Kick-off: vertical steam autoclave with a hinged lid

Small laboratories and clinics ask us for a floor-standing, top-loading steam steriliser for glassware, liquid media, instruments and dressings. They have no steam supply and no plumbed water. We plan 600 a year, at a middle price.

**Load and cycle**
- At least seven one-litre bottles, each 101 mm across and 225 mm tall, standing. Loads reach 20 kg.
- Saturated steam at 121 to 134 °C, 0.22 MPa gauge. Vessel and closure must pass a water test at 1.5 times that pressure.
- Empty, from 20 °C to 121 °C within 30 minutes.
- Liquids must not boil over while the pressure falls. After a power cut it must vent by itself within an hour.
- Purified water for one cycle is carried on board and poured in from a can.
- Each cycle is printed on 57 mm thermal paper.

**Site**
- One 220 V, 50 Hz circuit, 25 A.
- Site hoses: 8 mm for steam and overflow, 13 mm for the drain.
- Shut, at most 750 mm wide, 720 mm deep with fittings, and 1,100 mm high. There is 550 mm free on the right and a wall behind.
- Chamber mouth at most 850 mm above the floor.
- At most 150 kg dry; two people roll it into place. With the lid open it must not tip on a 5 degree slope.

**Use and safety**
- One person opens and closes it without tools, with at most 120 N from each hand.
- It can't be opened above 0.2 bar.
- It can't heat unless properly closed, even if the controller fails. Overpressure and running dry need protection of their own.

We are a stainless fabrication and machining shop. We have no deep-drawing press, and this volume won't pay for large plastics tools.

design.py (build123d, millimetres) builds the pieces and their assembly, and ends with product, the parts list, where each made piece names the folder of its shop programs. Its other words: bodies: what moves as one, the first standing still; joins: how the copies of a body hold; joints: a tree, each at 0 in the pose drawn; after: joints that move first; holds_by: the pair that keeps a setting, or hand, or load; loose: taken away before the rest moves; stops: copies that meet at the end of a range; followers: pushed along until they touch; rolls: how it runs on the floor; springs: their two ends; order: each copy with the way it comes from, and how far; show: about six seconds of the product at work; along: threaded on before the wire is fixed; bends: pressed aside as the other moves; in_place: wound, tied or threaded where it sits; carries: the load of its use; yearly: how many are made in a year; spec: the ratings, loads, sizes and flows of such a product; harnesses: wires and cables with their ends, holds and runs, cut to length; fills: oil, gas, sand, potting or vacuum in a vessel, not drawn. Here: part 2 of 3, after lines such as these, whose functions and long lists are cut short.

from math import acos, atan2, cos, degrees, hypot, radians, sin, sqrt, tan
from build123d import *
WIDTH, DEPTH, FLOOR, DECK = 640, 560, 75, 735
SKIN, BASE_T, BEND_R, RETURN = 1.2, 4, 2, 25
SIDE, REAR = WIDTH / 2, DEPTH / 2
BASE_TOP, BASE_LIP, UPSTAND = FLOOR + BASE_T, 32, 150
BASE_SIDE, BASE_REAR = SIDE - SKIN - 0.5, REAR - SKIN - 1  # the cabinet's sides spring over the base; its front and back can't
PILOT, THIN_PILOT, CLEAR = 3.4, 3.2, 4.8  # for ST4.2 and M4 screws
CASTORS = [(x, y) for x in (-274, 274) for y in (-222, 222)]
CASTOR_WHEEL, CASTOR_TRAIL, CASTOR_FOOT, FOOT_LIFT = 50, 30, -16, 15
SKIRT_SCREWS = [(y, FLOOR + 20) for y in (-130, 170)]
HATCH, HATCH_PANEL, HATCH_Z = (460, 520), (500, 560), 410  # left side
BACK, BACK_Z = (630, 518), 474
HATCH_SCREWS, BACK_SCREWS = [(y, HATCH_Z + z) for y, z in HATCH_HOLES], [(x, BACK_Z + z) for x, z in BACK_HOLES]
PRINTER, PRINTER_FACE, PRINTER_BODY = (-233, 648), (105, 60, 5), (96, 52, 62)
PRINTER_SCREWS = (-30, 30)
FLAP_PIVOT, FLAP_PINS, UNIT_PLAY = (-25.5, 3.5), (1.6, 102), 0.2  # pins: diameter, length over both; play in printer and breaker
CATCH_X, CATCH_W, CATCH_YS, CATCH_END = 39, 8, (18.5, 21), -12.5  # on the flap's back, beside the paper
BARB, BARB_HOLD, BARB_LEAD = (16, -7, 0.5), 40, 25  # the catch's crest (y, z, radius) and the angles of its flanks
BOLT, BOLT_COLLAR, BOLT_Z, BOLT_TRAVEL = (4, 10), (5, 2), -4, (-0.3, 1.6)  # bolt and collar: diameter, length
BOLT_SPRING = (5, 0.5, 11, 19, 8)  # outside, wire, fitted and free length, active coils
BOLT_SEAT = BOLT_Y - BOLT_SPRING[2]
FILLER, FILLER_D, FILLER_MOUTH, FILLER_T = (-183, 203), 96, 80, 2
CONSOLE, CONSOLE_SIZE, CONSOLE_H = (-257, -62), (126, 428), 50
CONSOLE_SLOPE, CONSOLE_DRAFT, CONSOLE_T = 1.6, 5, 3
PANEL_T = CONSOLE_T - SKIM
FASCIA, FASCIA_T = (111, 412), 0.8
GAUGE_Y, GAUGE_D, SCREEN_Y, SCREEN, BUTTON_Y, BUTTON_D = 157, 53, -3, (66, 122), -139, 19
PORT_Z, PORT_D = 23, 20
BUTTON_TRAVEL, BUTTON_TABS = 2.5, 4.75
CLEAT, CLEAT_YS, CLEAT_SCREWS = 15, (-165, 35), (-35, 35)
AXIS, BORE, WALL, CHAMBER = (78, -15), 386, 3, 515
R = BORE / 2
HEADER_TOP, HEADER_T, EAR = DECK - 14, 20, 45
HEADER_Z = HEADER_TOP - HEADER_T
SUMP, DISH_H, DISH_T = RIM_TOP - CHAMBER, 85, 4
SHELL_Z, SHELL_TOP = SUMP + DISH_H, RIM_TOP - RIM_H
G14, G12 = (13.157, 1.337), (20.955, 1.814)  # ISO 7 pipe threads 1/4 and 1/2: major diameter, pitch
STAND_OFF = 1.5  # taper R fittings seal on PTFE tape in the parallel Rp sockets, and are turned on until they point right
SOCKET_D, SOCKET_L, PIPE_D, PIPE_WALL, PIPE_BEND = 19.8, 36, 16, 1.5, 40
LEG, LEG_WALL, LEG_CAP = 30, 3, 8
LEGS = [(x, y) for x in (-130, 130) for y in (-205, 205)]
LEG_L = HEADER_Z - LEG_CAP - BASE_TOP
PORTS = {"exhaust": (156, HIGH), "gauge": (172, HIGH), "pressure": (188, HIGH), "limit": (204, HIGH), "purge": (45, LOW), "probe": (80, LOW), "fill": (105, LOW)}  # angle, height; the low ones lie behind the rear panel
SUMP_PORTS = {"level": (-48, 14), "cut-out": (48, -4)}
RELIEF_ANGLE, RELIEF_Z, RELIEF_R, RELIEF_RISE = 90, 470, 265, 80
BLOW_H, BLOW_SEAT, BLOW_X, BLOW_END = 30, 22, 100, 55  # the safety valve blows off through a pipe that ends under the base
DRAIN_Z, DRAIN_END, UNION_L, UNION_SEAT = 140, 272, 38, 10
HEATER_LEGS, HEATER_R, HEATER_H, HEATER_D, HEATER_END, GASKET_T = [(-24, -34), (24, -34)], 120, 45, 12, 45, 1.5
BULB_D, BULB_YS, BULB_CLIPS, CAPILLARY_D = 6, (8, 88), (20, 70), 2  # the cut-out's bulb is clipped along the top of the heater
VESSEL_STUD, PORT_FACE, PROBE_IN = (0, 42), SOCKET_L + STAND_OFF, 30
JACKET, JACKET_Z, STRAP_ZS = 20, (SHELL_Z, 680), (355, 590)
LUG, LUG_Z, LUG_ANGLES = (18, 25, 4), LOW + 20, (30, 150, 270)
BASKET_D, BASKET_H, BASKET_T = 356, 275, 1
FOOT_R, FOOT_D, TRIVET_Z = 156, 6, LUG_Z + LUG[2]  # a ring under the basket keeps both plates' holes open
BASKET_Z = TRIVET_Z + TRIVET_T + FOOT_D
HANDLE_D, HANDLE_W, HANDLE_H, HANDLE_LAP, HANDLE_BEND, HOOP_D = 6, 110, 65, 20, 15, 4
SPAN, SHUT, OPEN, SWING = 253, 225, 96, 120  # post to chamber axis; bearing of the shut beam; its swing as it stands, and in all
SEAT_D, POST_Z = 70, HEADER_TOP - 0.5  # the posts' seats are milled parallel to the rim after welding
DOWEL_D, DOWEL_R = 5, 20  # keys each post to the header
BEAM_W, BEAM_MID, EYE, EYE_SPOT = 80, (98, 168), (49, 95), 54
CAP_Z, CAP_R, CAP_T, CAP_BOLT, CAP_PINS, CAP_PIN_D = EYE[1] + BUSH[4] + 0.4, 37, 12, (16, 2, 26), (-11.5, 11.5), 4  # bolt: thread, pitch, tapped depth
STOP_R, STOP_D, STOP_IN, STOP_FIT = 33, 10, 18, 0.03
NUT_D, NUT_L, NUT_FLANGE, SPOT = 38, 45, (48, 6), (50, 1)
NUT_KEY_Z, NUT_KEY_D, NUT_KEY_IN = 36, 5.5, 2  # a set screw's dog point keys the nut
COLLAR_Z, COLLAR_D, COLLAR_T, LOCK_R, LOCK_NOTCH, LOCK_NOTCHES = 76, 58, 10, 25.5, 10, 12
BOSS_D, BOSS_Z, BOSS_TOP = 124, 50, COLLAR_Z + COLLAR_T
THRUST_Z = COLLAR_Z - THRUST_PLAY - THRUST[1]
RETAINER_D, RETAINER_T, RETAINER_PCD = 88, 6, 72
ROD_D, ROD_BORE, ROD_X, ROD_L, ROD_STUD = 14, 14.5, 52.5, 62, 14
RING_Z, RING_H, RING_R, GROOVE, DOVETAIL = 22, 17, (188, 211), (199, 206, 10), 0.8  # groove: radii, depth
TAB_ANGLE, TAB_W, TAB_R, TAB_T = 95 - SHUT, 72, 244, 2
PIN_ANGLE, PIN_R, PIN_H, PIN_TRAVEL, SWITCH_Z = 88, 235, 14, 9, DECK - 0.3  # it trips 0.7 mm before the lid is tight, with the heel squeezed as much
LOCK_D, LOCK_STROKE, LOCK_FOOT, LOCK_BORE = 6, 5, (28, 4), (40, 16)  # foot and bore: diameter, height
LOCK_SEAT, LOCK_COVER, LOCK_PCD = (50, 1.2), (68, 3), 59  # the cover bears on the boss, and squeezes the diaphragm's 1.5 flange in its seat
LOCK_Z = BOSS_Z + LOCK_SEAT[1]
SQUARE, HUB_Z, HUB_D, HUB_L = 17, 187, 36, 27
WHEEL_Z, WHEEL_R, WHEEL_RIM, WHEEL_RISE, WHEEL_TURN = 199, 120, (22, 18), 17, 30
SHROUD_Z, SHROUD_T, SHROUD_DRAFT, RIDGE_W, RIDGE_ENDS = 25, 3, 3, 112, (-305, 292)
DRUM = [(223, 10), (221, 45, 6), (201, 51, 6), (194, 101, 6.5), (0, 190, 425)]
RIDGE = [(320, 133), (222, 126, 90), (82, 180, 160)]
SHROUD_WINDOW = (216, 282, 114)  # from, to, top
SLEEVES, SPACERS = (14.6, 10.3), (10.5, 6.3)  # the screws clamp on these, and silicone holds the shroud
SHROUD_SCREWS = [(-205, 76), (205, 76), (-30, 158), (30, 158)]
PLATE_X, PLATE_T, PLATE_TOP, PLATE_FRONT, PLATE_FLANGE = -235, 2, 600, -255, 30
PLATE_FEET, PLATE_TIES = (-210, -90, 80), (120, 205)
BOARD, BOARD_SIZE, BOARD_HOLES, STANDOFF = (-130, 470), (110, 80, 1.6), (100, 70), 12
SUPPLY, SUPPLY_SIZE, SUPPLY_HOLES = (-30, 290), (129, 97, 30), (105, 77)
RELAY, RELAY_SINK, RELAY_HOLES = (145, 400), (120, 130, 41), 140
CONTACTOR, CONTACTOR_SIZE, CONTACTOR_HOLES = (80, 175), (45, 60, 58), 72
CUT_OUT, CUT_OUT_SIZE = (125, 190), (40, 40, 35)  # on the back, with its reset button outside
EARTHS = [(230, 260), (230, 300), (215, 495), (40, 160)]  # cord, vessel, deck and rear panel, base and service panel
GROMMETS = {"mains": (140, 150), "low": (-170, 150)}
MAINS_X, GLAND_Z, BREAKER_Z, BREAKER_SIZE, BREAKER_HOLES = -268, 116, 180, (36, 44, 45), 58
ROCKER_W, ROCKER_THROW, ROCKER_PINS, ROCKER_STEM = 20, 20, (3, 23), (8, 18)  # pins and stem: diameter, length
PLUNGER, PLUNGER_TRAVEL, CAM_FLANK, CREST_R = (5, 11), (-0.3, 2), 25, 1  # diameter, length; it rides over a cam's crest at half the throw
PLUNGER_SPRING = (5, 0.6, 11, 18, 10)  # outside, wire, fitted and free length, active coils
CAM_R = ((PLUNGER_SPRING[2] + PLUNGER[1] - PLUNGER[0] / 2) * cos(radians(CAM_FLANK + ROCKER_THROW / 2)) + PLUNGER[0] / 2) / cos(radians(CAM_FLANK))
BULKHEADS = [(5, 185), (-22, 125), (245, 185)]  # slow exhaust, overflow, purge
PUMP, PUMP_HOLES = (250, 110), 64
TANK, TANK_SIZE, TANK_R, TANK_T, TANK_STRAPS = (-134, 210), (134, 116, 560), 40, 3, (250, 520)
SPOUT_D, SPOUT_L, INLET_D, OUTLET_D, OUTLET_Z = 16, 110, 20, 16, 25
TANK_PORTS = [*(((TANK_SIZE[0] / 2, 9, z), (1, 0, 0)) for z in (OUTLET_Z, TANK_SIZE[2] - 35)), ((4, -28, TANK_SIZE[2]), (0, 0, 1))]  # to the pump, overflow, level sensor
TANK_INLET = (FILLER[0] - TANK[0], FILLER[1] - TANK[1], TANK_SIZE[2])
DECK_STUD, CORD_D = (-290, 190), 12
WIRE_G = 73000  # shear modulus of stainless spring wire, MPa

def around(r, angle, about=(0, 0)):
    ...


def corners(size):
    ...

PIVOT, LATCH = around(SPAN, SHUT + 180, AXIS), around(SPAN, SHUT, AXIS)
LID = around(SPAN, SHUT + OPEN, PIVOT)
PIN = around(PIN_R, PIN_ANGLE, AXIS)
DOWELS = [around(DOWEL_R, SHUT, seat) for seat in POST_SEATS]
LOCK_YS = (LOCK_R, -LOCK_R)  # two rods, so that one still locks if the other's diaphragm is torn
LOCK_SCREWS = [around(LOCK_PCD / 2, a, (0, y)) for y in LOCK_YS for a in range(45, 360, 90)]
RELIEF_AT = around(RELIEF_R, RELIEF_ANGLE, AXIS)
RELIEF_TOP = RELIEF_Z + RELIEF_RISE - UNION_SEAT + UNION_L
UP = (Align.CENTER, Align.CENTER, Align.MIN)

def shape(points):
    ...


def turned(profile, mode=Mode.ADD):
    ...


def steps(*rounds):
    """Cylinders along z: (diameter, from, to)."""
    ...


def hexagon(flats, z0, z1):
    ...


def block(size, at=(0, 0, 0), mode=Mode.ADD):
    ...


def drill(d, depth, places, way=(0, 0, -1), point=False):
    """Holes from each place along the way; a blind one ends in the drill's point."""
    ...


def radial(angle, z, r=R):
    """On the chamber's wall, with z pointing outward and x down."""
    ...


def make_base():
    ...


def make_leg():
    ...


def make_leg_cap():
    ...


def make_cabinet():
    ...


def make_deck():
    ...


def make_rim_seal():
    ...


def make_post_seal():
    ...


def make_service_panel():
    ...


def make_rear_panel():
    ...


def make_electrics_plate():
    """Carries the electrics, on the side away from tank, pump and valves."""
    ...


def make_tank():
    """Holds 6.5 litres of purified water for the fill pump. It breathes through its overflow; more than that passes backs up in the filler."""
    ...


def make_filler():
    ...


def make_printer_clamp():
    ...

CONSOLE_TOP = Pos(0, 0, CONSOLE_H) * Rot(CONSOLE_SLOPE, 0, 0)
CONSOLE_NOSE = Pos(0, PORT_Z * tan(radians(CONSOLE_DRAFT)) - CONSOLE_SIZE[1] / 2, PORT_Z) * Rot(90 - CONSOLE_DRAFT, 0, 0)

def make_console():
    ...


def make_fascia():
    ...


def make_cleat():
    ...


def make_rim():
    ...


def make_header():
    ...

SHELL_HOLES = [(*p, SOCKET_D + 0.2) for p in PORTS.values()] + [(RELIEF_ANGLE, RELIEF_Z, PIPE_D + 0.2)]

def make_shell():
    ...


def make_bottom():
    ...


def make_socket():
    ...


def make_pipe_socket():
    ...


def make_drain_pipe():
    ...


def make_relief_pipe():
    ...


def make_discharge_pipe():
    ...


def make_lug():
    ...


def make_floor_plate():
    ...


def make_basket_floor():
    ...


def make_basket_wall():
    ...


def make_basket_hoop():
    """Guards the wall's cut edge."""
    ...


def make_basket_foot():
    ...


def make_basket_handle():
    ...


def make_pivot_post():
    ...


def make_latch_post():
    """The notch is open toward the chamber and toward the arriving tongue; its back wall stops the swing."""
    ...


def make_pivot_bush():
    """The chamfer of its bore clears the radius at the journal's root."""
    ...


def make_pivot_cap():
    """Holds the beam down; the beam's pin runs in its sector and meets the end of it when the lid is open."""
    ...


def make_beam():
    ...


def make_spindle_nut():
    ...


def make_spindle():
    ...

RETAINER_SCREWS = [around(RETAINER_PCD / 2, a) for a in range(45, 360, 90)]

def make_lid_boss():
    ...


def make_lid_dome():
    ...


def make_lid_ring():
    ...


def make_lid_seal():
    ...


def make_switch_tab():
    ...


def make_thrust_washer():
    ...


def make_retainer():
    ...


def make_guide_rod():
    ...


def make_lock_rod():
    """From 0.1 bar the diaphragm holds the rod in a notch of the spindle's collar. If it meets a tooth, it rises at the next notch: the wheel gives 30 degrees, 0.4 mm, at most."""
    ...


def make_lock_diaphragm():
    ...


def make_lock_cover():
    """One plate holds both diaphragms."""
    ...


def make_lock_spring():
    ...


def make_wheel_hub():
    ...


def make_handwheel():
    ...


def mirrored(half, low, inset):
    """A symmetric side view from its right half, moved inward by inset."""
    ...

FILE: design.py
def shroud_form(inset, low=SHROUD_Z):
    """The shroud as a solid: a drum over the lid and a ridge over the beam, inset from the outer face."""
    width, length = 2 * (ridge_wall(low) - inset), RIDGE_ENDS[1] - RIDGE_ENDS[0] - RIDGE_W
    with BuildPart() as form:
        with BuildSketch(Plane.XY.offset(low)):
            with Locations((sum(RIDGE_ENDS) / 2, 0)):
                SlotCenterToCenter(length, width)
        extrude(amount=RIDGE[-1][1], taper=SHROUD_DRAFT)
        extrude(Plane.XZ * mirrored(RIDGE, 0, inset), RIDGE_W, both=True, mode=Mode.INTERSECT)
        top = [f for f in form.faces() if f.normal_at().Z > 0.5]
        fillet([e for f in top for e in f.edges() if sum(e in g.edges() for g in top) == 1], 10 - inset)
        revolve(Plane.XZ * (mirrored(DRUM, 0, inset) & shape([(0, low), (SPAN, low), (SPAN, HUB_Z), (0, HUB_Z)])), Axis.Z)
        walls = form.faces().filter_by(GeomType.PLANE).filter_by(lambda f: abs(f.normal_at().Y) > 0.9)
        drum = form.faces().filter_by(lambda f: f.bounding_box(optimal=False).size.Y > 1.5 * RIDGE_W and f.geom_type != GeomType.PLANE)
        fillet([e for w in walls for e in w.edges() if any(e in f.edges() for f in drum)], 5 + inset)
    return form.part


def ridge_wall(z):
    """Half the ridge's width at a height."""
    return RIDGE_W / 2 - (z - SHROUD_Z) * tan(radians(SHROUD_DRAFT))


def make_shroud():
    x0, x1, top = SHROUD_WINDOW
    with BuildPart() as shroud:
        add(shroud_form(0))
        add(shroud_form(SHROUD_T), mode=Mode.SUBTRACT)
        block((x1 - x0, RIDGE_W, top), ((x0 + x1) / 2, -RIDGE_W / 2, 0), Mode.SUBTRACT)
        drill(HUB_D + 3, 20, [(0, 0, RIDGE[-1][1] + 5)])
        drill(8, 20, [(x, RIDGE_W / 2, z) for x, z in SHROUD_SCREWS], (0, -1, 0))
    return shroud.part


def make_board():
    with BuildPart() as board:
        Box(*BOARD_SIZE, align=UP)
        drill(3.2, BOARD_SIZE[2], [(*p, BOARD_SIZE[2]) for p in corners(BOARD_HOLES)])
    return board.part


FLOOR_SCREWS = [(PLATE_X + 18, y) for y in PLATE_FEET] + [(PUMP[0] + s * PUMP_HOLES / 2, PUMP[1]) for s in (-1, 1)]
CLEAT_HOLES = [(CONSOLE[0] + x, y) for y in CLEAT_YS for x in CLEAT_SCREWS]
BOARD_POSTS = [(BOARD[0] + y, BOARD[1] + z) for y, z in corners(BOARD_HOLES)]
SUPPLY_SCREWS = [(SUPPLY[0] + y, SUPPLY[1] + z) for y, z in corners(SUPPLY_HOLES)]
RELAY_SCREWS = [(y, z + s * pitch / 2) for (y, z), pitch in ((RELAY, RELAY_HOLES), (CONTACTOR, CONTACTOR_HOLES)) for s in (-1, 1)]


# ---- Bought parts
def screw(d, length, head, height):
    with BuildPart() as part:
        steps((head, 0, height))
        fillet(part.edges().sort_by(Axis.Z)[-1], 0.1 * height if height >= d else 0.45 * height)
        steps((d, -length, 0))
    return part.part


def ring(d, bore, z0, z1):
    with BuildPart() as part:
        steps((d, z0, z1))
        drill(bore, z1 - z0, [(0, 0, z1)])
    return part.part


def nut(d, flats, height):
    with BuildPart() as part:
        hexagon(flats, 0, height)
        drill(d, height, [(0, 0, height)])
    return part.part


def pin(*rounds):
    with BuildPart() as part:
        steps(*rounds)
    return part.part


def fitting(flats, z0, z1, bore, *rounds):
    """A hexagon with cylinders on its axis, and a bore through all."""
    with BuildPart() as part:
        hexagon(flats, z0, z1)
        steps(*rounds)
        if bore:
            Hole(bore / 2)
    return part.part


def round_nosed(d, length, collar=None):
    """A pin with a ball end; a spring bears on its foot."""
    with BuildPart() as part:
        steps((d, 0, length - d / 2))
        with Locations((0, 0, length - d / 2)):
            Sphere(d / 2, 0, align=UP)
        if collar:
            steps((collar[0], 0, collar[1]))
    return part.part


def coil(outer, wire, fitted, *_):
    return ring(outer, outer - 2 * wire, 0, fitted)


def trunnions(size, y, z, play=0, mode=Mode.ADD):
    with Locations((0, y, z)):
        Cylinder((size[0] + play) / 2, size[1] + play, rotation=(0, 90, 0), mode=mode)


def make_castor():
    """Levelling castor: a thumbwheel screws the foot down out of its ring; the wheel trails behind."""
    with BuildPart() as castor:
        with Locations((0, CASTOR_FOOT)):
            add(revolve(Plane.XZ * shape([(8, 24), (8, 36), (29, 36), (29, 39), (34, 39), (34, 14, 5), (26, 14), (26, 24)]), Axis.Z, mode=Mode.PRIVATE))
            with Locations((0, 0, 36)), PolarLocations(31, 3, -90):
                Box(6, 20, 30, align=UP)
            add([pin((68, 62, 68)), ring(54, 16, 36, 58)])
        steps((56, 68, FLOOR), (12, FLOOR, FLOOR + 20))
        for x in (-15, 15):
            extrude(Plane.YZ.offset(x) * shape([(12, 64), (12, 20), (CASTOR_TRAIL + 22, 16, 8), (CASTOR_TRAIL + 22, 40), (24, 64)]), 2, both=True)
        with Locations((0, CASTOR_TRAIL + 14, CASTOR_WHEEL / 2)):
            Cylinder(4, 30, rotation=(0, 90, 0))
    return castor.part


def make_castor_foot():
    return pin((48, FOOT_LIFT, 23.5), (15.8, 23.5, 56))


def make_printer():
    (w, h, t), (bw, bh, depth) = PRINTER_FACE, PRINTER_BODY
    with BuildPart() as printer:
        Box(w, h, t, align=UP)
        fillet(printer.edges().filter_by(Axis.Z), 2)
        block((bw, bh, depth), (0, 0, -depth))
        block((w - 5.5, h - 7.5, t), (0, -1.5, 1), Mode.SUBTRACT)
        block((58, 2, 8), (0, h / 2 - 4, -2), Mode.SUBTRACT)  # outlet for 57 mm paper
        drill(4, 10, [(x, 0, -depth) for x in PRINTER_SCREWS], (0, 0, 1))
        trunnions(FLAP_PINS, *FLAP_PIVOT, UNIT_PLAY, Mode.SUBTRACT)
        block((CATCH_W + 1, 8.5, t - CATCH_END), (CATCH_X, sum(CATCH_YS) / 2, CATCH_END), Mode.SUBTRACT)  # its floor stops the catch
        seat = [(CATCH_X, BOLT_SEAT, BOLT_Z)]
        drill(BOLT[0] + UNIT_PLAY, BARB[0] - BOLT_SEAT, seat, (0, 1, 0))
        drill(BOLT_COLLAR[0] + UNIT_PLAY, BOLT_SPRING[2] + BOLT_COLLAR[1] - BOLT_TRAVEL[0], seat, (0, 1, 0))  # its shoulder keeps the bolt in; the housing's halves are drawn as one
    return printer.part


def make_printer_flap():
    """The printer's sprung bolt bears on the steep flank of the greased catch, and draws the flap shut."""
    w, h, t = PRINTER_FACE
    low, high = CATCH_YS
    hold, lead = ((low - BARB[0]) / tan(radians(a)) for a in (BARB_HOLD, BARB_LEAD))
    with BuildPart() as flap:
        block((w - 6, h - 9, 3), (0, -1.5, t - 3))
        block((64, 5, 4), (-2, h / 2 - 15, t))
        for x in (-1, 1):
            block((2, 13, 3), (x * (w / 2 - 6), h / 2 - 12.5, t - 3), Mode.SUBTRACT)
        drill(4.5, 3, [(w / 2 - 17, 8 - h / 2, t)])
        trunnions(FLAP_PINS, *FLAP_PIVOT)
        catch = [(low, t - 3), (low, BARB[1] + hold), BARB, (low, BARB[1] - lead), (low, CATCH_END), (high, CATCH_END), (high, t - 3)]
        extrude(Plane.YZ.offset(CATCH_X) * shape(catch), CATCH_W / 2, both=True)
    return flap.part


def make_gauge():
    with BuildPart() as gauge:
        turned([(0, -55), (6, -55), (6, -30), (GAUGE_D / 2, -30), (GAUGE_D / 2, 0), (35, 0), (35, 1.5), (28, 3), (27, 8, 1.5), (24.5, 8), (24.5, 1), (0, 1)])
    return gauge.part


def make_gauge_dial():
    with BuildPart() as dial:
        steps((49, 1, 2))
        Hole(1.05)
        with Locations((0, 0, 1.8)), PolarLocations(20.5, 13, -45, 270, endpoint=True):
            Box(5, 0.7, 1, align=UP, mode=Mode.SUBTRACT)
    return dial.part


def make_gauge_pointer():
    with BuildPart() as pointer:
        steps((2, 1, 2), (5, 2, 5.8))
        extrude(Pos(0, 0, 3) * shape([(6, -1.2), (6, 1.2), (-20, 0.3), (-20, -0.3)]), 0.6, (0, 0, 1))
    return pointer.part


def make_console_gasket():
    with BuildPart() as gasket:
        with BuildSketch():
            RectangleRounded(*CONSOLE_SIZE, 4.5)
            RectangleRounded(*(size - 2 * CONSOLE_T for size in CONSOLE_SIZE), 1.5, mode=Mode.SUBTRACT)
        extrude(amount=2)
    return gasket.part


def make_screen():
    with BuildPart() as screen:
        with BuildSketch(Plane.XY.offset(-PANEL_T)):
            RectangleRounded(*SCREEN, 3)
        extrude(amount=PANEL_T + FASCIA_T)
        block((SCREEN[0] + 16, SCREEN[1] + 16, 14), (0, 0, -PANEL_T - 14))
    return screen.part


def make_button():
    with BuildPart() as button:
        steps((22, 0, 2))
        chamfer(button.edges().sort_by(Axis.Z)[-1], 0.8)
        steps((BUTTON_D, -16, 0), (BUTTON_D - 2, -30, 0))
        for x in (-BUTTON_TABS, 0, BUTTON_TABS):
            block((0.5, 2.8, 7), (x, 0, -37))
        drill(1.2, BUTTON_D, [(-BUTTON_D / 2, 0, -35)], (1, 0, 0))
        drill(14.7, 2.6 + BUTTON_TRAVEL, [(0, 0, 2)])
    return button.part


def make_button_cap():
    with BuildPart() as cap:
        steps((14.5, -0.5, 2.3))
        fillet(cap.edges().sort_by(Axis.Z)[-1], 0.25)
    return cap.part


def make_data_port():
    with BuildPart() as port:
        steps((25, 0, 2.5))
        fillet(port.edges().sort_by(Axis.Z)[-1], 1.2)
        steps((PORT_D, -22, 0))
        block((12.5, 5.12, 9), (0, 0, -6.5), Mode.SUBTRACT)  # USB-A socket
        block((11.1, 1.84, 8.5), (0, 1.1, -6.5))
    return port.part


def make_lid_switch():
    with BuildPart() as switch:
        turned([(3.1, -PIN_TRAVEL), (3.1, 3.5), (6, 3.5), (6, -12), (0, -12), (0, -PIN_TRAVEL)])
        block((49, 17, 24), (0, 0, -36))
    return switch.part


def make_heater():
    """Its ends are vulcanised over their leads, so that nothing live is bare under the vessel."""
    (x, y), d = HEATER_LEGS[1], HEATER_D
    far = sqrt(HEATER_R ** 2 - x ** 2)
    with BuildPart() as heater:
        with BuildLine(Plane.XY.offset(HEATER_H)) as loop:
            Line((x, y + 20), (x, far))
            ThreePointArc((x, far), (0, -HEATER_R), (-x, far))
            Line((-x, far), (-x, y + 20))
            fillet(loop.vertices().group_by(Axis.Y)[-1], 20)
        with BuildLine() as legs:
            for side in (-x, x):
                Line((side, y, 4), (side, y, HEATER_H - 20))
                TangentArc((side, y, HEATER_H - 20), (side, y + 20, HEATER_H), tangent=(0, 0, 1))
        with BuildSketch(Plane((x, y, 4))):
            Circle(d / 2)
        sweep(path=Wire(loop.edges() + legs.edges()))
        with Locations(HEATER_LEGS):
            add(pin((26, 0, 4), (16, -20, 0), (d, -HEATER_END, -20)))
    return heater.part


BULB_X, BULB_TAIL, BULB_Z = HEATER_LEGS[1][0], PORT_FACE + 24, GASKET_T + HEATER_H + (HEATER_D + BULB_D) / 2


def make_cut_out_bulb():
    x, y = SUMP_PORTS["cut-out"]
    with BuildPart() as bulb:
        with BuildLine() as capillary:
            FilletPolyline((x, y, -BULB_TAIL), (x, y, BULB_Z), (BULB_X, y, BULB_Z), (BULB_X, BULB_YS[0], BULB_Z), radius=8)
        with BuildSketch(Plane((x, y, -BULB_TAIL))):
            Circle(CAPILLARY_D / 2)
        sweep(path=capillary.line)
        with Locations(Plane((BULB_X, 0, BULB_Z), z_dir=(0, 1, 0))):
            add(pin((BULB_D, *BULB_YS)))
    return bulb.part


def make_bulb_clip():
    circles = [(0, 0, BULB_D / 2), (0, -(HEATER_D + BULB_D) / 2, HEATER_D / 2)]
    return extrude(Plane.XZ * (wrapped(circles, 0.4) - wrapped(circles, 0)), 2.5, both=True)


def make_cut_out():
    w, h, depth = CUT_OUT_SIZE
    with BuildPart() as head:
        block((w, h, depth), (0, 0, -depth))
        steps((10, 0, 12), (5, 12, 17))  # bush and reset button
    return head.part


def make_drain_cock():
    with BuildPart() as cock:
        hexagon(26, 10, 48)
        steps((G12[0], -14, 0), (26, 0, 10), (12, 48, 74))
        steps(*((14, z, z + 3) for z in (54, 61, 68)))  # tail for 13 mm hose
        Hole(5)
        with Locations((0, 0, 28)):
            Sphere(9.05, mode=Mode.SUBTRACT)
        drill(7.1, 20, [(0, 0, 28)], (0, 1, 0))
    return cock.part


def make_drain_handle():
    with BuildPart() as handle:
        Sphere(9)
        with Locations(Rot(-90, 0, 0)):
            add(pin((7, 6, 20)))
            Cylinder(5, 30, rotation=(0, 90, 0), mode=Mode.SUBTRACT)
        block((38, 9, 8), (0, 23, -4))
    return handle.part


def make_safety_valve():
    with BuildPart() as valve:
        add(fitting(27, 0, 12, 0, (G12[0], -14, 0), (26, 12, 56), (18, 56, 72)))
        drill(10, 14, [(0, 0, -14)], (0, 0, 1))
        with Locations(Pos(0, 0, BLOW_H) * Rot(0, 90, 0)):
            add(fitting(24, BLOW_SEAT + 2, BLOW_SEAT + 18, 0, (20, 0, BLOW_SEAT + 2)))
        for d, depth in ((PIPE_D, 18), (PIPE_D - 2 * PIPE_WALL, 34)):
            drill(d, depth, [(BLOW_SEAT + 18, 0, BLOW_H)], (-1, 0, 0))
        with Locations((0, 0, 80)):
            Torus(9, 1.5, rotation=(90, 0, 0))
    return valve.part


def make_solenoid_valve():
    """Angle body: the coil lies on the inlet's axis and the outlet points along x."""
    with BuildPart() as valve:
        steps((G14[0], -12, 0), (36, 30, 68))
        block((26, 26, 30))
        with Locations(Pos(13, 0, 16) * Rot(0, 90, 0)):
            add(fitting(14, 8, 20, 0, (11, 0, 8)))
    return valve.part


def make_check_valve():
    with BuildPart() as valve:
        add(fitting(17, 0, 26, 0, (G14[0], -12, 0)))
        with Locations(Pos(0, 0, 16) * Rot(0, 90, 0)):
            add(fitting(14, 21, 33, 0, (11, 0, 21)))
    return valve.part


def make_pump():
    with BuildPart() as pump:
        block((PUMP_HOLES + 14, 30, 3))
        block((44, 110, 44), (0, 0, 3))
        with Locations(Pos(0, 55, 25) * Rot(-90, 0, 0), Pos(0, -40, 47)):
            add(pin((13, 0, 16)))
        drill(CLEAR, 3, [(s * PUMP_HOLES / 2, 0, 3) for s in (-1, 1)])
    return pump.part


def make_supply():
    l, w, h = SUPPLY_SIZE
    with BuildPart() as supply:
        Box(l, w, h, align=UP)
        block((17, w - 10, h), (8.5 - l / 2, 0, 16), Mode.SUBTRACT)
        drill(3, 4, [(*p, 0) for p in corners(SUPPLY_HOLES)], (0, 0, 1))
    return supply.part


def make_relay():
    w, l, h = RELAY_SINK
    with BuildPart() as relay:
        block((w, RELAY_HOLES + 12, 3))
        block((w, l, h))
        for k in range(-5, 6):
            block((7.5, l, h - 10), (10.5 * k, 0, 4), Mode.SUBTRACT)
        block((45, 60, 23), (0, 0, h))
        drill(CLEAR, 3, [(0, s * RELAY_HOLES / 2, 3) for s in (-1, 1)])
    return relay.part


def make_contactor():
    with BuildPart() as contactor:
        block(CONTACTOR_SIZE)
        block((16, CONTACTOR_HOLES + 12, 3))
        drill(CLEAR, 3, [(0, s * CONTACTOR_HOLES / 2, 3) for s in (-1, 1)])
    return contactor.part


def make_earth_tab():
    with BuildPart() as tab:
        block((6.3, 10, 0.8), (0, 4.6, 0))
        block((6.3, 0.8, 11))
    return tab.part


def make_breaker():
    """The rocker rests on the collar when off and on the well's slope when on; the well's greased floor is the cam."""
    w, h, depth = BREAKER_SIZE
    slope, half = tan(radians(ROCKER_THROW)), ROCKER_THROW / 2
    crest = around(CAM_R, 270 - half)
    off, on = around(10.5, -CAM_FLANK - half, crest), around(8, 180 + CAM_FLANK - half, crest)
    well = [(on[0], 0), (14.5, 0), (14.5, -14.5 * slope), (off[0], -off[0] * slope), off, (*crest, CREST_R), on]
    with BuildPart() as breaker:
        block((w, h, depth), (0, 0, -depth))
        block((16, BREAKER_HOLES + 10, 5), (0, 0, -5))
        block((23, 31, BASE_T))
        drill(3, 5, [(0, s * BREAKER_HOLES / 2, 0) for s in (-1, 1)])
        trunnions((2 * ROCKER_PINS[0], ROCKER_PINS[1]), 0, BASE_T)  # an ear on each side of the rocker
        trunnions((2 * ROCKER_PINS[0], ROCKER_W), 0, BASE_T, UNIT_PLAY, Mode.SUBTRACT)
        trunnions(ROCKER_PINS, 0, BASE_T, UNIT_PLAY, Mode.SUBTRACT)
        extrude(Pos(0, 0, BASE_T) * (Plane.YZ * shape(well)), (ROCKER_W + UNIT_PLAY) / 2, both=True, mode=Mode.SUBTRACT)
    return breaker.part


def make_breaker_rocker():
    with BuildPart() as rocker:
        extrude(Plane.YZ * shape([(-13, BASE_T), (13, BASE_T), (13, BASE_T + 8), (0, BASE_T + 3), (-13, BASE_T + 2)]), ROCKER_W / 2, both=True)
        trunnions(ROCKER_PINS, 0, BASE_T)
        steps((ROCKER_STEM[0], BASE_T - ROCKER_STEM[1], BASE_T))
        drill(PLUNGER[0] + UNIT_PLAY, ROCKER_STEM[1], [(0, 0, BASE_T)])
    return rocker.part


def make_grommet():
    with BuildPart() as grommet:
        steps((31, 0, 2), (25, -PLATE_T, 0), (28, -PLATE_T - 2, -PLATE_T))
        Hole(8)
    return grommet.part


def wrapped(circles, grow):
    """The face inside a band that runs anticlockwise round circles (x, y, radius)."""
    lines = []
    for (x0, y0, r0), (x1, y1, r1) in zip(circles, circles[1:] + circles[:1]):
        out = degrees(atan2(y1 - y0, x1 - x0) - acos((r0 - r1) / hypot(x1 - x0, y1 - y0)))
        lines.append(Edge.make_line(around(r0 + grow, out, (x0, y0)), around(r1 + grow, out, (x1, y1))))
    return Face(Wire(lines + [Edge.make_tangent_arc(a @ 1, a % 1, b @ 0) for a, b in zip(lines, lines[1:] + lines[:1])]))


def make_tank_strap():
    """Round the tank and the leg beside it."""
    tank = [(TANK[0] + x, TANK[1] + y, TANK_R) for x, y in corners([size - 2 * TANK_R for size in TANK_SIZE[:2]])]
    leg = [(AXIS[0] + LEGS[1][0] + x, AXIS[1] + LEGS[1][1] + y, 4) for x, y in corners((LEG - 8, LEG - 8))]
    circles = [tank[1], tank[0], tank[2], leg[2], leg[3], tank[3]]
    return extrude(wrapped(circles, 1.8) - wrapped(circles, -0.2), 20, (0, 0, 1))


def make_tie_mount():
    with BuildPart() as mount:
        block((19, 19, 1.5))
        block((9, 6, 4.5))
        block((5, 6, 1.8), (0, 0, 1.5), Mode.SUBTRACT)
    return mount.part


def make_jacket():
    with BuildPart() as jacket:
        add(ring(2 * (R + WALL + JACKET), 2 * (R + WALL), *JACKET_Z))
        for angle, z, d in SHELL_HOLES:
            with Locations(radial(angle, z)):
                Cylinder(d / 2 + 4, 3 * JACKET, mode=Mode.SUBTRACT)
    return jacket.part


# ---- Places
VESSEL = Pos(*AXIS, 0)
SWUNG = Pos(*LID, DECK) * Rot(0, 0, SHUT + OPEN)
AT_PIVOT = Pos(*PIVOT, 0) * Rot(0, 0, SHUT)
PANEL = Pos(*CONSOLE, DECK) * CONSOLE_TOP
NOSE = Pos(*CONSOLE, DECK) * CONSOLE_NOSE
WHEEL = Pos(*LID, DECK) * Rot(0, 0, WHEEL_TURN)
RELIEF = VESSEL * Rot(0, 0, RELIEF_ANGLE)
HANDLE_X = sqrt((BASKET_D / 2 - BASKET_T - HANDLE_D / 2) ** 2 - (HANDLE_W / 2) ** 2)
COCK_Y = DRAIN_END + STAND_OFF
VALVE = Pos(*RELIEF_AT, RELIEF_TOP + STAND_OFF)
LOCKS = [SWUNG * Pos(0, y) for y in LOCK_YS]
BALL = (AXIS[0], COCK_Y + 28, DRAIN_Z)


def facing(at, way, x_dir=None):
    return Plane(at, x_dir=x_dir, z_dir=way).location


def on_plate(y, z, out=0):
    return facing((PLATE_X - out, y, z), (-1, 0, 0), (0, -1, 0))

def on_rear(x, z, y=BASE_REAR):
    return facing((x, y, z), (0, 1, 0), (-1, 0, 0))


def port(name, out=PORT_FACE):
    """On the axis of a socket, so far out from the chamber's inside."""
    if name in PORTS:
        return VESSEL * radial(*PORTS[name], R + out)
    return VESSEL * Pos(*SUMP_PORTS[name], SUMP - out) * Rot(180, 0, 0)


FRONT = facing((PRINTER[0], -REAR, PRINTER[1]), (0, -1, 0), (1, 0, 0))
BOLT_AT = FRONT * facing((CATCH_X, BOLT_SEAT, BOLT_Z), (0, 1, 0))
BREAKER_AT = on_rear(MAINS_X, BREAKER_Z, BASE_REAR - BASE_T)
PLUNGER_AT = BREAKER_AT * facing((0, 0, BASE_T), (0, 0, -1))
OUTLETS = [Pos(*TANK, BASE_TOP) * facing(*p) for p in TANK_PORTS]
MOUNTS = [Pos(-40, 120, BASE_TOP), VESSEL * facing((LEGS[1][0], LEGS[1][1] + LEG / 2, 670), (0, 1, 0), (1, 0, 0))]
HEATER_ENDS = [VESSEL * Pos(*p, SUMP + GASKET_T - HEATER_END) for p in HEATER_LEGS]
CUT_OUT_AT = on_rear(*CUT_OUT, BASE_REAR - BASE_T)
STUDS = [VESSEL * Pos(*VESSEL_STUD, SUMP - DISH_T) * Rot(180, 0, 0), Pos(*DECK_STUD, DECK - SKIN) * Rot(180, 0, 0)]
RING_SEATS = [on_plate(*p) for p in EARTHS] + [place * Pos(0, 0, 1) for place in STUDS]  # ring terminals lie between these and the lock washers
TABS = [Pos(-280, -30, BASE_TOP), facing((-SIDE, -40, 200), (1, 0, 0)), facing((-265, REAR, 655), (0, -1, 0))]

if __name__ == "__main__":
    tapping, m3, m4, m5_nut, dowel = screw(4.2, 9.5, 8, 3.4), screw(3, 4, 5.6, 2.4), screw(4, 8, 8, 3.1), nut(5, 8, 4.7), pin((DOWEL_D, 0, 16))
    castor, foot, castor_wheel = make_castor(), make_castor_foot(), ring(CASTOR_WHEEL, 8.2, -12, 12)
    leg, leg_cap, socket, pipe_socket, lug, cleat = make_leg(), make_leg_cap(), make_socket(), make_pipe_socket(), make_lug(), make_cleat()
    rod, handle, grommet, tie_mount, soft_washer = make_guide_rod(), make_basket_handle(), make_grommet(), make_tie_mount(), ring(12, 7, 0, 1.5)
    bush = make_pivot_bush()
    m12, m24, washer24, m16 = fitting(18, 0, 10.8, 12, (16.9, 10.8, 14.4)), nut(24, 36, 21.5), ring(44, 25, 0, 4), nut(16, 24, 8)
    leg_screw, lock_screw, lid_screw, clamp_screw, breaker_screw = screw(8, 30, 13, 8), screw(4, 10, 7, 4), screw(5, 16, 9.5, 2.75), screw(4, 12, 8, 3.1), screw(3, 8, 5.6, 2.4)
    long_screw, short_screw, long_spacer, short_spacer = screw(5, 25, 9.5, 2.75), screw(5, 20, 9.5, 2.75), ring(14, 7, 0, SPACERS[0]), ring(14, 7, 0, SPACERS[1])
    gasket, strap, standoff = ring(24, 16, 0, GASKET_T), ring(2 * (R + WALL + JACKET) - 2, 2 * (R + WALL + JACKET) - 3, 0, 12), ring(4.2, 3, 0, STANDOFF)
    star_washer, stud, tank_strap = ring(10, 5.3, 0, 0.6), pin((6.5, 0, 1), (5, 1, 16)), make_tank_strap()
    long_tapping, plate_stud, earth_tab, switch_nut, m14 = screw(4.2, 13, 8, 3.4), pin((5, 0, 16)), make_earth_tab(), nut(12, 16, 3), nut(14, 21, 7)
    post_seal, bulb_clip, solenoid_valve, cap_pin = make_post_seal(), make_bulb_clip(), make_solenoid_valve(), pin((CAP_PIN_D, 0, 20))
    long_sleeve, short_sleeve = (ring(7, 5.2, 0, length) for length in SLEEVES)
    lock_spring, lock_rod, lock_diaphragm = make_lock_spring(), make_lock_rod(), make_lock_diaphragm()
    bulkhead = fitting(19, 0, 6, 6, (14, -24, 0), (8, 6, 30), (9.5, 12, 15), (9.5, 20, 23))
    outlet = ring(22, 7.5, 0, 3) + ring(OUTLET_D + 0.6, 7.5, -TANK_T, 0) + ring(OUTLET_D + 2, 7.5, -TANK_T - 3, -TANK_T)
    inlet = ring(INLET_D + 5, SPOUT_D - 1, 0, 2) + ring(INLET_D + 0.6, SPOUT_D - 1, -TANK_T, 0) + ring(INLET_D + 3, SPOUT_D - 1, -TANK_T - 2, -TANK_T)
    assembly = Compound(children=[
        Location() * make_base(),  # Base-1
        *[Pos(x + AXIS[0], y + AXIS[1], BASE_TOP) * leg for x, y in LEGS],  # Leg
        *[Pos(x + AXIS[0], y + AXIS[1], BASE_TOP + LEG_L) * leg_cap for x, y in LEGS],  # Leg cap
        *[place * tie_mount for place in MOUNTS],  # Tie mount
        *[Pos(x, y) * castor for x, y in CASTORS],  # Castor
        *[Pos(x, y + CASTOR_FOOT) * foot for x, y in CASTORS],  # Castor foot
        *[Pos(x, y + CASTOR_TRAIL + 14, CASTOR_WHEEL / 2) * Rot(0, 90, 0) * castor_wheel for x, y in CASTORS],  # Castor wheel
        *[Pos(x, y, BASE_TOP) * m12 for x, y in CASTORS],  # Castor nut
        VESSEL * Pos(0, 0, SHELL_TOP) * make_rim(),  # Rim-1
        VESSEL * Pos(0, 0, HEADER_Z) * make_header(),  # Header-1
        VESSEL * make_shell(),  # Shell-1
        VESSEL * Pos(0, 0, SUMP) * make_bottom(),  # Bottom-1
        *[port(name, 0) * socket for name in (*PORTS, *SUMP_PORTS)],  # Socket
        *[VESSEL * Rot(0, 0, a) * Pos(0, 0, LUG_Z) * lug for a in LUG_ANGLES],  # Lug
        VESSEL * Pos(0, 0, SUMP) * Rot(0, 0, 90) * make_drain_pipe(),  # Drain pipe-1
        RELIEF * Pos(R, 0, RELIEF_Z) * make_relief_pipe(),  # Relief pipe-1
        on_rear(AXIS[0], DRAIN_Z, DRAIN_END - UNION_L) * pipe_socket,  # Pipe socket-1
        RELIEF * Pos(RELIEF_R, 0, RELIEF_TOP - UNION_L) * pipe_socket,  # Pipe socket-2
        *[VESSEL * Pos(x, y, SUMP) * gasket for x, y in HEATER_LEGS],  # Heater gasket
        VESSEL * Pos(0, 0, SUMP + GASKET_T) * make_heater(),  # Heater-1
        *[VESSEL * Pos(x, y, SUMP - DISH_T) * Rot(180, 0, 0) * m16 for x, y in HEATER_LEGS],  # Heater nut
        VESSEL * make_jacket(),  # Jacket-1
        *[VESSEL * Pos(0, 0, z) * strap for z in STRAP_ZS],  # Strap
        *[VESSEL * Pos(x, y, HEADER_TOP) * leg_screw for x, y in LEGS],  # Leg screw
        port("exhaust") * solenoid_valve,  # Exhaust valve-1
        port("purge") * solenoid_valve,  # Purge valve-1
        port("limit") * fitting(22, 0, 9, 0, (G14[0], -12, 0), (24, 9, 38)),  # Pressure switch-1
        port("gauge") * fitting(17, 0, 7, 2, (G14[0], -12, 0), (10, 7, 22)),  # Gauge fitting-1
        port("pressure") * fitting(22, 0, 9, 0, (G14[0], -12, 0), (21, 9, 52)),  # Pressure transmitter-1
        port("probe") * fitting(17, 0, 8, 0, (G14[0], -12, 0), (4, -PORT_FACE - PROBE_IN, -12), (9, 8, 30)),  # Temperature probe-1
        port("fill") * make_check_valve(),  # Check valve-1
        port("level") * fitting(17, 0, 7, 0, (G14[0], -12, 0), (4, -PORT_FACE - 66, -12), (8, 7, 18)),  # Level electrode-1
        port("cut-out") * fitting(17, 0, 7, CAPILLARY_D, (G14[0], -12, 0), (10, 7, 16)),  # Capillary gland-1
        VESSEL * Pos(0, 0, SUMP) * make_cut_out_bulb(),  # Cut-out bulb-1
        *[VESSEL * Pos(BULB_X, y, SUMP + BULB_Z) * bulb_clip for y in BULB_CLIPS],  # Bulb clip
        CUT_OUT_AT * make_cut_out(),  # Cut-out-1
        on_rear(*CUT_OUT) * nut(10, 14, 3),  # Cut-out nut-1
        VALVE * make_safety_valve(),  # Safety valve-1
        VALVE * Pos(0, 0, BLOW_H) * make_discharge_pipe(),  # Discharge pipe-1
        on_rear(AXIS[0], DRAIN_Z, COCK_Y) * make_drain_cock(),  # Drain cock-1
        on_rear(AXIS[0], DRAIN_Z, BALL[1]) * make_drain_handle(),  # Drain handle-1
        *[on_rear(*p) * bulkhead for p in BULKHEADS],  # Bulkhead fitting
        *[on_rear(*p, BASE_REAR - BASE_T - 7) * m14 for p in BULKHEADS],  # Bulkhead nut
        Pos(*TANK, BASE_TOP) * make_tank(),  # Tank-1
        *[Pos(0, 0, z) * tank_strap for z in TANK_STRAPS],  # Tank strap
        *[place * outlet for place in OUTLETS],  # Tank outlet
        Pos(*TANK, BASE_TOP) * Pos(*TANK_INLET) * inlet,  # Filler grommet-1
        OUTLETS[2] * pin((18, 3, 17), (8, OUTLET_Z - TANK_SIZE[2], 3)),  # Tank sensor-1
        Pos(*FILLER, DECK) * make_filler(),  # Filler-1
        Pos(*PUMP, BASE_TOP) * make_pump(),  # Pump-1
        *[Pos(x, y, BASE_TOP + 3) * m4 for x, y in FLOOR_SCREWS[3:]],  # Pump screw
        Location() * make_electrics_plate(),  # Electrics plate-1
        *[Pos(x, y, BASE_TOP + PLATE_T) * m4 for x, y in FLOOR_SCREWS[:3]],  # Foot screw
        *[on_rear(PLATE_X + 18, z) * long_tapping for z in PLATE_TIES],  # Plate screw
        *[on_plate(*p) * grommet for p in GROMMETS.values()],  # Grommet
        *[on_plate(*p, -PLATE_T) * standoff for p in BOARD_POSTS],  # Standoff
        on_plate(*BOARD, STANDOFF - PLATE_T) * make_board(),  # Controller board-1
        *[on_plate(*p, STANDOFF - PLATE_T + BOARD_SIZE[2]) * breaker_screw for p in BOARD_POSTS],  # Board screw
        on_plate(*SUPPLY) * make_supply(),  # Power supply-1
        *[on_plate(*p, -PLATE_T) * Rot(180, 0, 0) * m3 for p in SUPPLY_SCREWS],  # Supply screw
        on_plate(*RELAY) * make_relay(),  # Heater relay-1
        on_plate(*CONTACTOR) * make_contactor(),  # Contactor-1
        *[on_plate(*p, 3) * tapping for p in RELAY_SCREWS],  # Relay screw
        *[on_plate(*p, -PLATE_T) * plate_stud for p in EARTHS],  # Plate stud
        STUDS[0] * stud,  # Vessel stud-1
        STUDS[1] * stud,  # Deck stud-1
        *[place * earth_tab for place in TABS],  # Earth tab
        *[place * Pos(0, 0, 1) * star_washer for place in RING_SEATS],  # Lock washer
        *[place * Pos(0, 0, 1.6) * m5_nut for place in RING_SEATS],  # Terminal nut
        BREAKER_AT * make_breaker(),  # Breaker-1
        BREAKER_AT * make_breaker_rocker(),  # Breaker rocker-1
        PLUNGER_AT * coil(*PLUNGER_SPRING),  # Rocker spring-1
        PLUNGER_AT * Pos(0, 0, PLUNGER_SPRING[2]) * round_nosed(*PLUNGER),  # Rocker plunger-1
        *[on_rear(MAINS_X, BREAKER_Z + s * BREAKER_HOLES / 2) * breaker_screw for s in (-1, 1)],  # Breaker screw
        on_rear(MAINS_X, GLAND_Z) * fitting(24, 0, 18, CORD_D, (20, -10, 0), (20, 18, 26)),  # Cord gland-1
        on_rear(MAINS_X, GLAND_Z, BASE_REAR - BASE_T - 6) * nut(20, 26, 6),  # Gland nut-1
        Pos(*LATCH, POST_Z) * Rot(0, 0, SHUT) * make_latch_post(),  # Latch post-1
        AT_PIVOT * Pos(0, 0, POST_Z) * make_pivot_post(),  # Pivot post-1
        *[VESSEL * Pos(*p, POST_Z - 10) * dowel for p in DOWELS],  # Post dowel
        *[Pos(*p, HEADER_Z - 4) * washer24 for p in (LATCH, PIVOT)],  # Post washer
        *[Pos(*p, HEADER_Z - 25.5) * Rot(0, 0, 15) * m24 for p in (LATCH, PIVOT)],  # Post nut
        VESSEL * Pos(0, 0, HEADER_TOP) * make_rim_seal(),  # Rim seal-1
        *[Pos(*p, POST_Z) * post_seal for p in (LATCH, PIVOT)],  # Post seal
        Location() * make_cabinet(),  # Cabinet-1
        Location() * make_deck(),  # Deck-1
        *[facing((s * SIDE, y, z), (s, 0, 0)) * m4 for s in (-1, 1) for y, z in SKIRT_SCREWS],  # Cabinet screw
        facing((-SIDE, 0, HATCH_Z), (-1, 0, 0), (0, -1, 0)) * make_service_panel(),  # Service panel-1
        on_rear(0, BACK_Z, REAR) * make_rear_panel(),  # Rear panel-1
        *[facing((-SIDE - SKIN, y, z), (-1, 0, 0)) * tapping for y, z in HATCH_SCREWS],  # Panel screw
        *[on_rear(x, z, REAR + SKIN) * tapping for x, z in BACK_SCREWS],  # Panel screw
        FRONT * make_printer(),  # Printer-1
        FRONT * make_printer_flap(),  # Printer flap-1
        BOLT_AT * coil(*BOLT_SPRING),  # Flap latch spring-1
        BOLT_AT * Pos(0, 0, BOLT_SPRING[2]) * round_nosed(*BOLT, BOLT_COLLAR),  # Flap latch bolt-1
        FRONT * make_printer_clamp(),  # Printer clamp-1
        *[FRONT * Pos(x, 0, -PRINTER_BODY[2] - 3.5) * Rot(180, 0, 0) * clamp_screw for x in PRINTER_SCREWS],  # Printer screw
        Pos(*CONSOLE, DECK) * make_console(),  # Console-1
        Pos(*CONSOLE, DECK) * make_console_gasket(),  # Console gasket-1
        *[Pos(CONSOLE[0], y, DECK) * cleat for y in CLEAT_YS],  # Cleat
        *[Pos(*p, DECK - SKIN) * Rot(180, 0, 0) * tapping for p in CLEAT_HOLES],  # Console screw
        PANEL * make_fascia(),  # Fascia-1
        PANEL * Pos(0, GAUGE_Y, FASCIA_T) * make_gauge(),  # Gauge-1
        PANEL * Pos(0, GAUGE_Y, FASCIA_T) * make_gauge_dial(),  # Gauge dial-1
        PANEL * Pos(0, GAUGE_Y, FASCIA_T) * make_gauge_pointer(),  # Gauge pointer-1
        PANEL * Pos(0, GAUGE_Y, FASCIA_T) * pin((49, 6, 8)),  # Gauge glass-1
        PANEL * Pos(0, GAUGE_Y, -PANEL_T) * ring(62, GAUGE_D, -8, 0),  # Gauge ring-1
        PANEL * Pos(0, SCREEN_Y) * make_screen(),  # Touch screen-1
        PANEL * Pos(0, BUTTON_Y, FASCIA_T) * make_button(),  # Button-1
        PANEL * Pos(0, BUTTON_Y, FASCIA_T) * make_button_cap(),  # Button cap-1
        PANEL * Pos(0, BUTTON_Y, -PANEL_T - 3) * nut(BUTTON_D, 22, 3),  # Button nut-1
        NOSE * ring(24, PORT_D, 0, 1),  # Port gasket-1
        NOSE * Pos(0, 0, 0.8) * make_data_port(),  # Data port-1
        NOSE * Pos(0, 0, -CONSOLE_T - 4) * nut(PORT_D, 24, 4),  # Port nut-1
        Pos(*PIN, SWITCH_Z) * make_lid_switch(),  # Lid switch-1
        Pos(*PIN, SWITCH_Z) * pin((6, 0, PIN_H - 1.5), (8, PIN_H - 1.5, PIN_H)),  # Lid switch pin-1
        *[Pos(*PIN, z) * switch_nut for z in (DECK, DECK - SKIN - 3)],  # Switch nut
        SWUNG * make_beam(),  # Beam-1
        SWUNG * Pos(-SPAN, 0, EYE[0]) * Rot(180, 0, 0) * bush,  # Pivot bush-1
        SWUNG * Pos(-SPAN, 0, EYE[1]) * bush,  # Pivot bush-2
        SWUNG * Pos(STOP_R - SPAN, 0, EYE[1] + SPOT[1] - STOP_IN) * pin((STOP_D, 0, 30)),  # Stop pin-1
        AT_PIVOT * Pos(0, 0, DECK + CAP_Z) * make_pivot_cap(),  # Pivot cap-1
        AT_PIVOT * Pos(0, 0, DECK + CAP_Z + CAP_T) * fitting(24, 0, 10, 0, (CAP_BOLT[0], -35, 0)),  # Cap screw-1
        *[AT_PIVOT * Pos(x, 0, DECK + CAP_Z + CAP_T - 20.5) * cap_pin for x in CAP_PINS],  # Cap pin
        SWUNG * Pos(0, 0, BEAM_MID[0]) * make_spindle_nut(),  # Spindle nut-1
        SWUNG * on_rear(0, BEAM_MID[0] + NUT_KEY_Z, NUT_D / 2 - NUT_KEY_IN) * pin((NUT_KEY_D, 0, 4), (8, 4, 20)),  # Nut key-1
        SWUNG * Pos(0, 0, COLLAR_Z) * make_spindle(),  # Spindle-1
        SWUNG * make_lid_boss(),  # Lid boss-1
        SWUNG * make_lid_dome(),  # Lid dome-1
        SWUNG * Pos(0, 0, RING_Z) * make_lid_ring(),  # Lid ring-1
        SWUNG * Pos(0, 0, RING_Z) * make_lid_seal(),  # Lid seal-1
        SWUNG * Pos(0, 0, RING_Z) * Rot(0, 0, TAB_ANGLE) * make_switch_tab(),  # Switch tab-1
        SWUNG * Pos(0, 0, THRUST_Z) * make_thrust_washer(),  # Thrust washer-1
        SWUNG * Pos(0, 0, BOSS_TOP) * make_retainer(),  # Retainer-1
        *[SWUNG * Pos(*p, BOSS_TOP + RETAINER_T) * lid_screw for p in RETAINER_SCREWS],  # Retainer screw
        *[SWUNG * Pos(x, 0, BOSS_TOP) * rod for x in (-ROD_X, ROD_X)],  # Guide rod
        *[lock * Pos(0, 0, LOCK_Z + LOCK_FOOT[1]) * lock_spring for lock in LOCKS],  # Lock spring
        *[lock * Pos(0, 0, LOCK_Z) * lock_rod for lock in LOCKS],  # Lock rod
        *[lock * Pos(0, 0, BOSS_Z) * lock_diaphragm for lock in LOCKS],  # Lock diaphragm
        SWUNG * Pos(0, 0, BOSS_Z - LOCK_COVER[1]) * make_lock_cover(),  # Lock cover-1
        *[SWUNG * Pos(*p, BOSS_Z - LOCK_COVER[1]) * Rot(180, 0, 0) * lock_screw for p in LOCK_SCREWS],  # Lock screw
        SWUNG * make_shroud(),  # Shroud-1
        *[SWUNG * on_rear(x, z, BEAM_W / 2) * long_spacer for x, z in SHROUD_SCREWS[:2]],  # Long spacer
        *[SWUNG * on_rear(x, z, BEAM_W / 2) * short_spacer for x, z in SHROUD_SCREWS[2:]],  # Short spacer
        *[SWUNG * on_rear(x, z, ridge_wall(z) - 0.2) * soft_washer for x, z in SHROUD_SCREWS],  # Shroud washer
        *[SWUNG * on_rear(x, z, BEAM_W / 2) * long_sleeve for x, z in SHROUD_SCREWS[:2]],  # Long sleeve
        *[SWUNG * on_rear(x, z, BEAM_W / 2) * short_sleeve for x, z in SHROUD_SCREWS[2:]],  # Short sleeve
        *[SWUNG * on_rear(x, z, BEAM_W / 2 + SLEEVES[0]) * long_screw for x, z in SHROUD_SCREWS[:2]],  # Long shroud screw
        *[SWUNG * on_rear(x, z, BEAM_W / 2 + SLEEVES[1]) * short_screw for x, z in SHROUD_SCREWS[2:]],  # Short shroud screw
        SWUNG * Pos(0, 0, HUB_Z) * make_wheel_hub(),  # Wheel hub-1
        WHEEL * Pos(0, 0, WHEEL_Z) * make_handwheel(),  # Handwheel-1
        WHEEL * Pos(0, 0, HUB_Z + HUB_L) * ring(23, 8.4, 0, 4),  # Wheel washer-1
        WHEEL * Pos(0, 0, HUB_Z + HUB_L + 4) * screw(8, 16, 14, 4.4),  # Wheel screw-1
        VESSEL * Pos(0, 0, TRIVET_Z) * make_floor_plate(),  # Floor plate-1
        VESSEL * Pos(0, 0, BASKET_Z - FOOT_D / 2) * make_basket_foot(),  # Basket foot-1
        VESSEL * Pos(0, 0, BASKET_Z) * make_basket_floor(),  # Basket floor-1
        VESSEL * Pos(0, 0, BASKET_Z + 1.5) * make_basket_wall(),  # Basket wall-1
        VESSEL * Pos(0, 0, BASKET_Z + BASKET_H + 1) * make_basket_hoop(),  # Basket hoop-1
        *[VESSEL * Rot(0, 0, a) * Pos(0, HANDLE_X, BASKET_Z + BASKET_H - HANDLE_LAP) * handle for a in (90, 270)],  # Basket handle
    ])


def made(material, finish, **more):
    return {"material": material, "finish": finish, **more}


def thread(male, size, z0, z1, x=0, y=0):
    return {"male": male, "d": size[0], "pitch": size[1], "from": [x, y, z0], "to": [x, y, z1]}


def unit(name, material, finish, grams, *threads, **more):
    return {"bought": name, "material": material, "finish": finish, "grams": grams, **({"threads": list(threads)} if threads else {}), **more}


def spring_name(outer, wire, fitted, free, coils):
    rate = WIRE_G * wire ** 4 / (8 * (outer - wire) ** 3 * coils)
    return f"compression spring, wire {wire}, outside {outer}, free length {free}, {coils} coils, {rate:.2f} N/mm"


def copies(name, count, first=1):
    return [f"{name}-{k}" for k in range(first, first + count)]


def ones(*names):
    return [f"{name}-1" for name in names]


def at(place, x=0, y=0, z=0):
    return [round(v, 3) for v in (place * Pos(x, y, z)).position]


def way(place, x=0, y=0, z=1):
    return [round(v, 5) for v in (place * Pos(x, y, z)).position - place.position]


def put(names, source=(0, 0, 1), travel=30):
    return {"put": [names] if isinstance(names, str) else names, "from": list(source), "travel": travel}


SS, WHITE, BLACK, BRIGHT = "stainless steel 304", "#dfe5ee paint", "black plastic", "stainless steel"
ABOVE, BELOW, LEFT, RIGHT, AHEAD, BEHIND = (0, 0, 1), (0, 0, -1), (-1, 0, 0), (1, 0, 0), (0, -1, 0), (0, 1, 0)
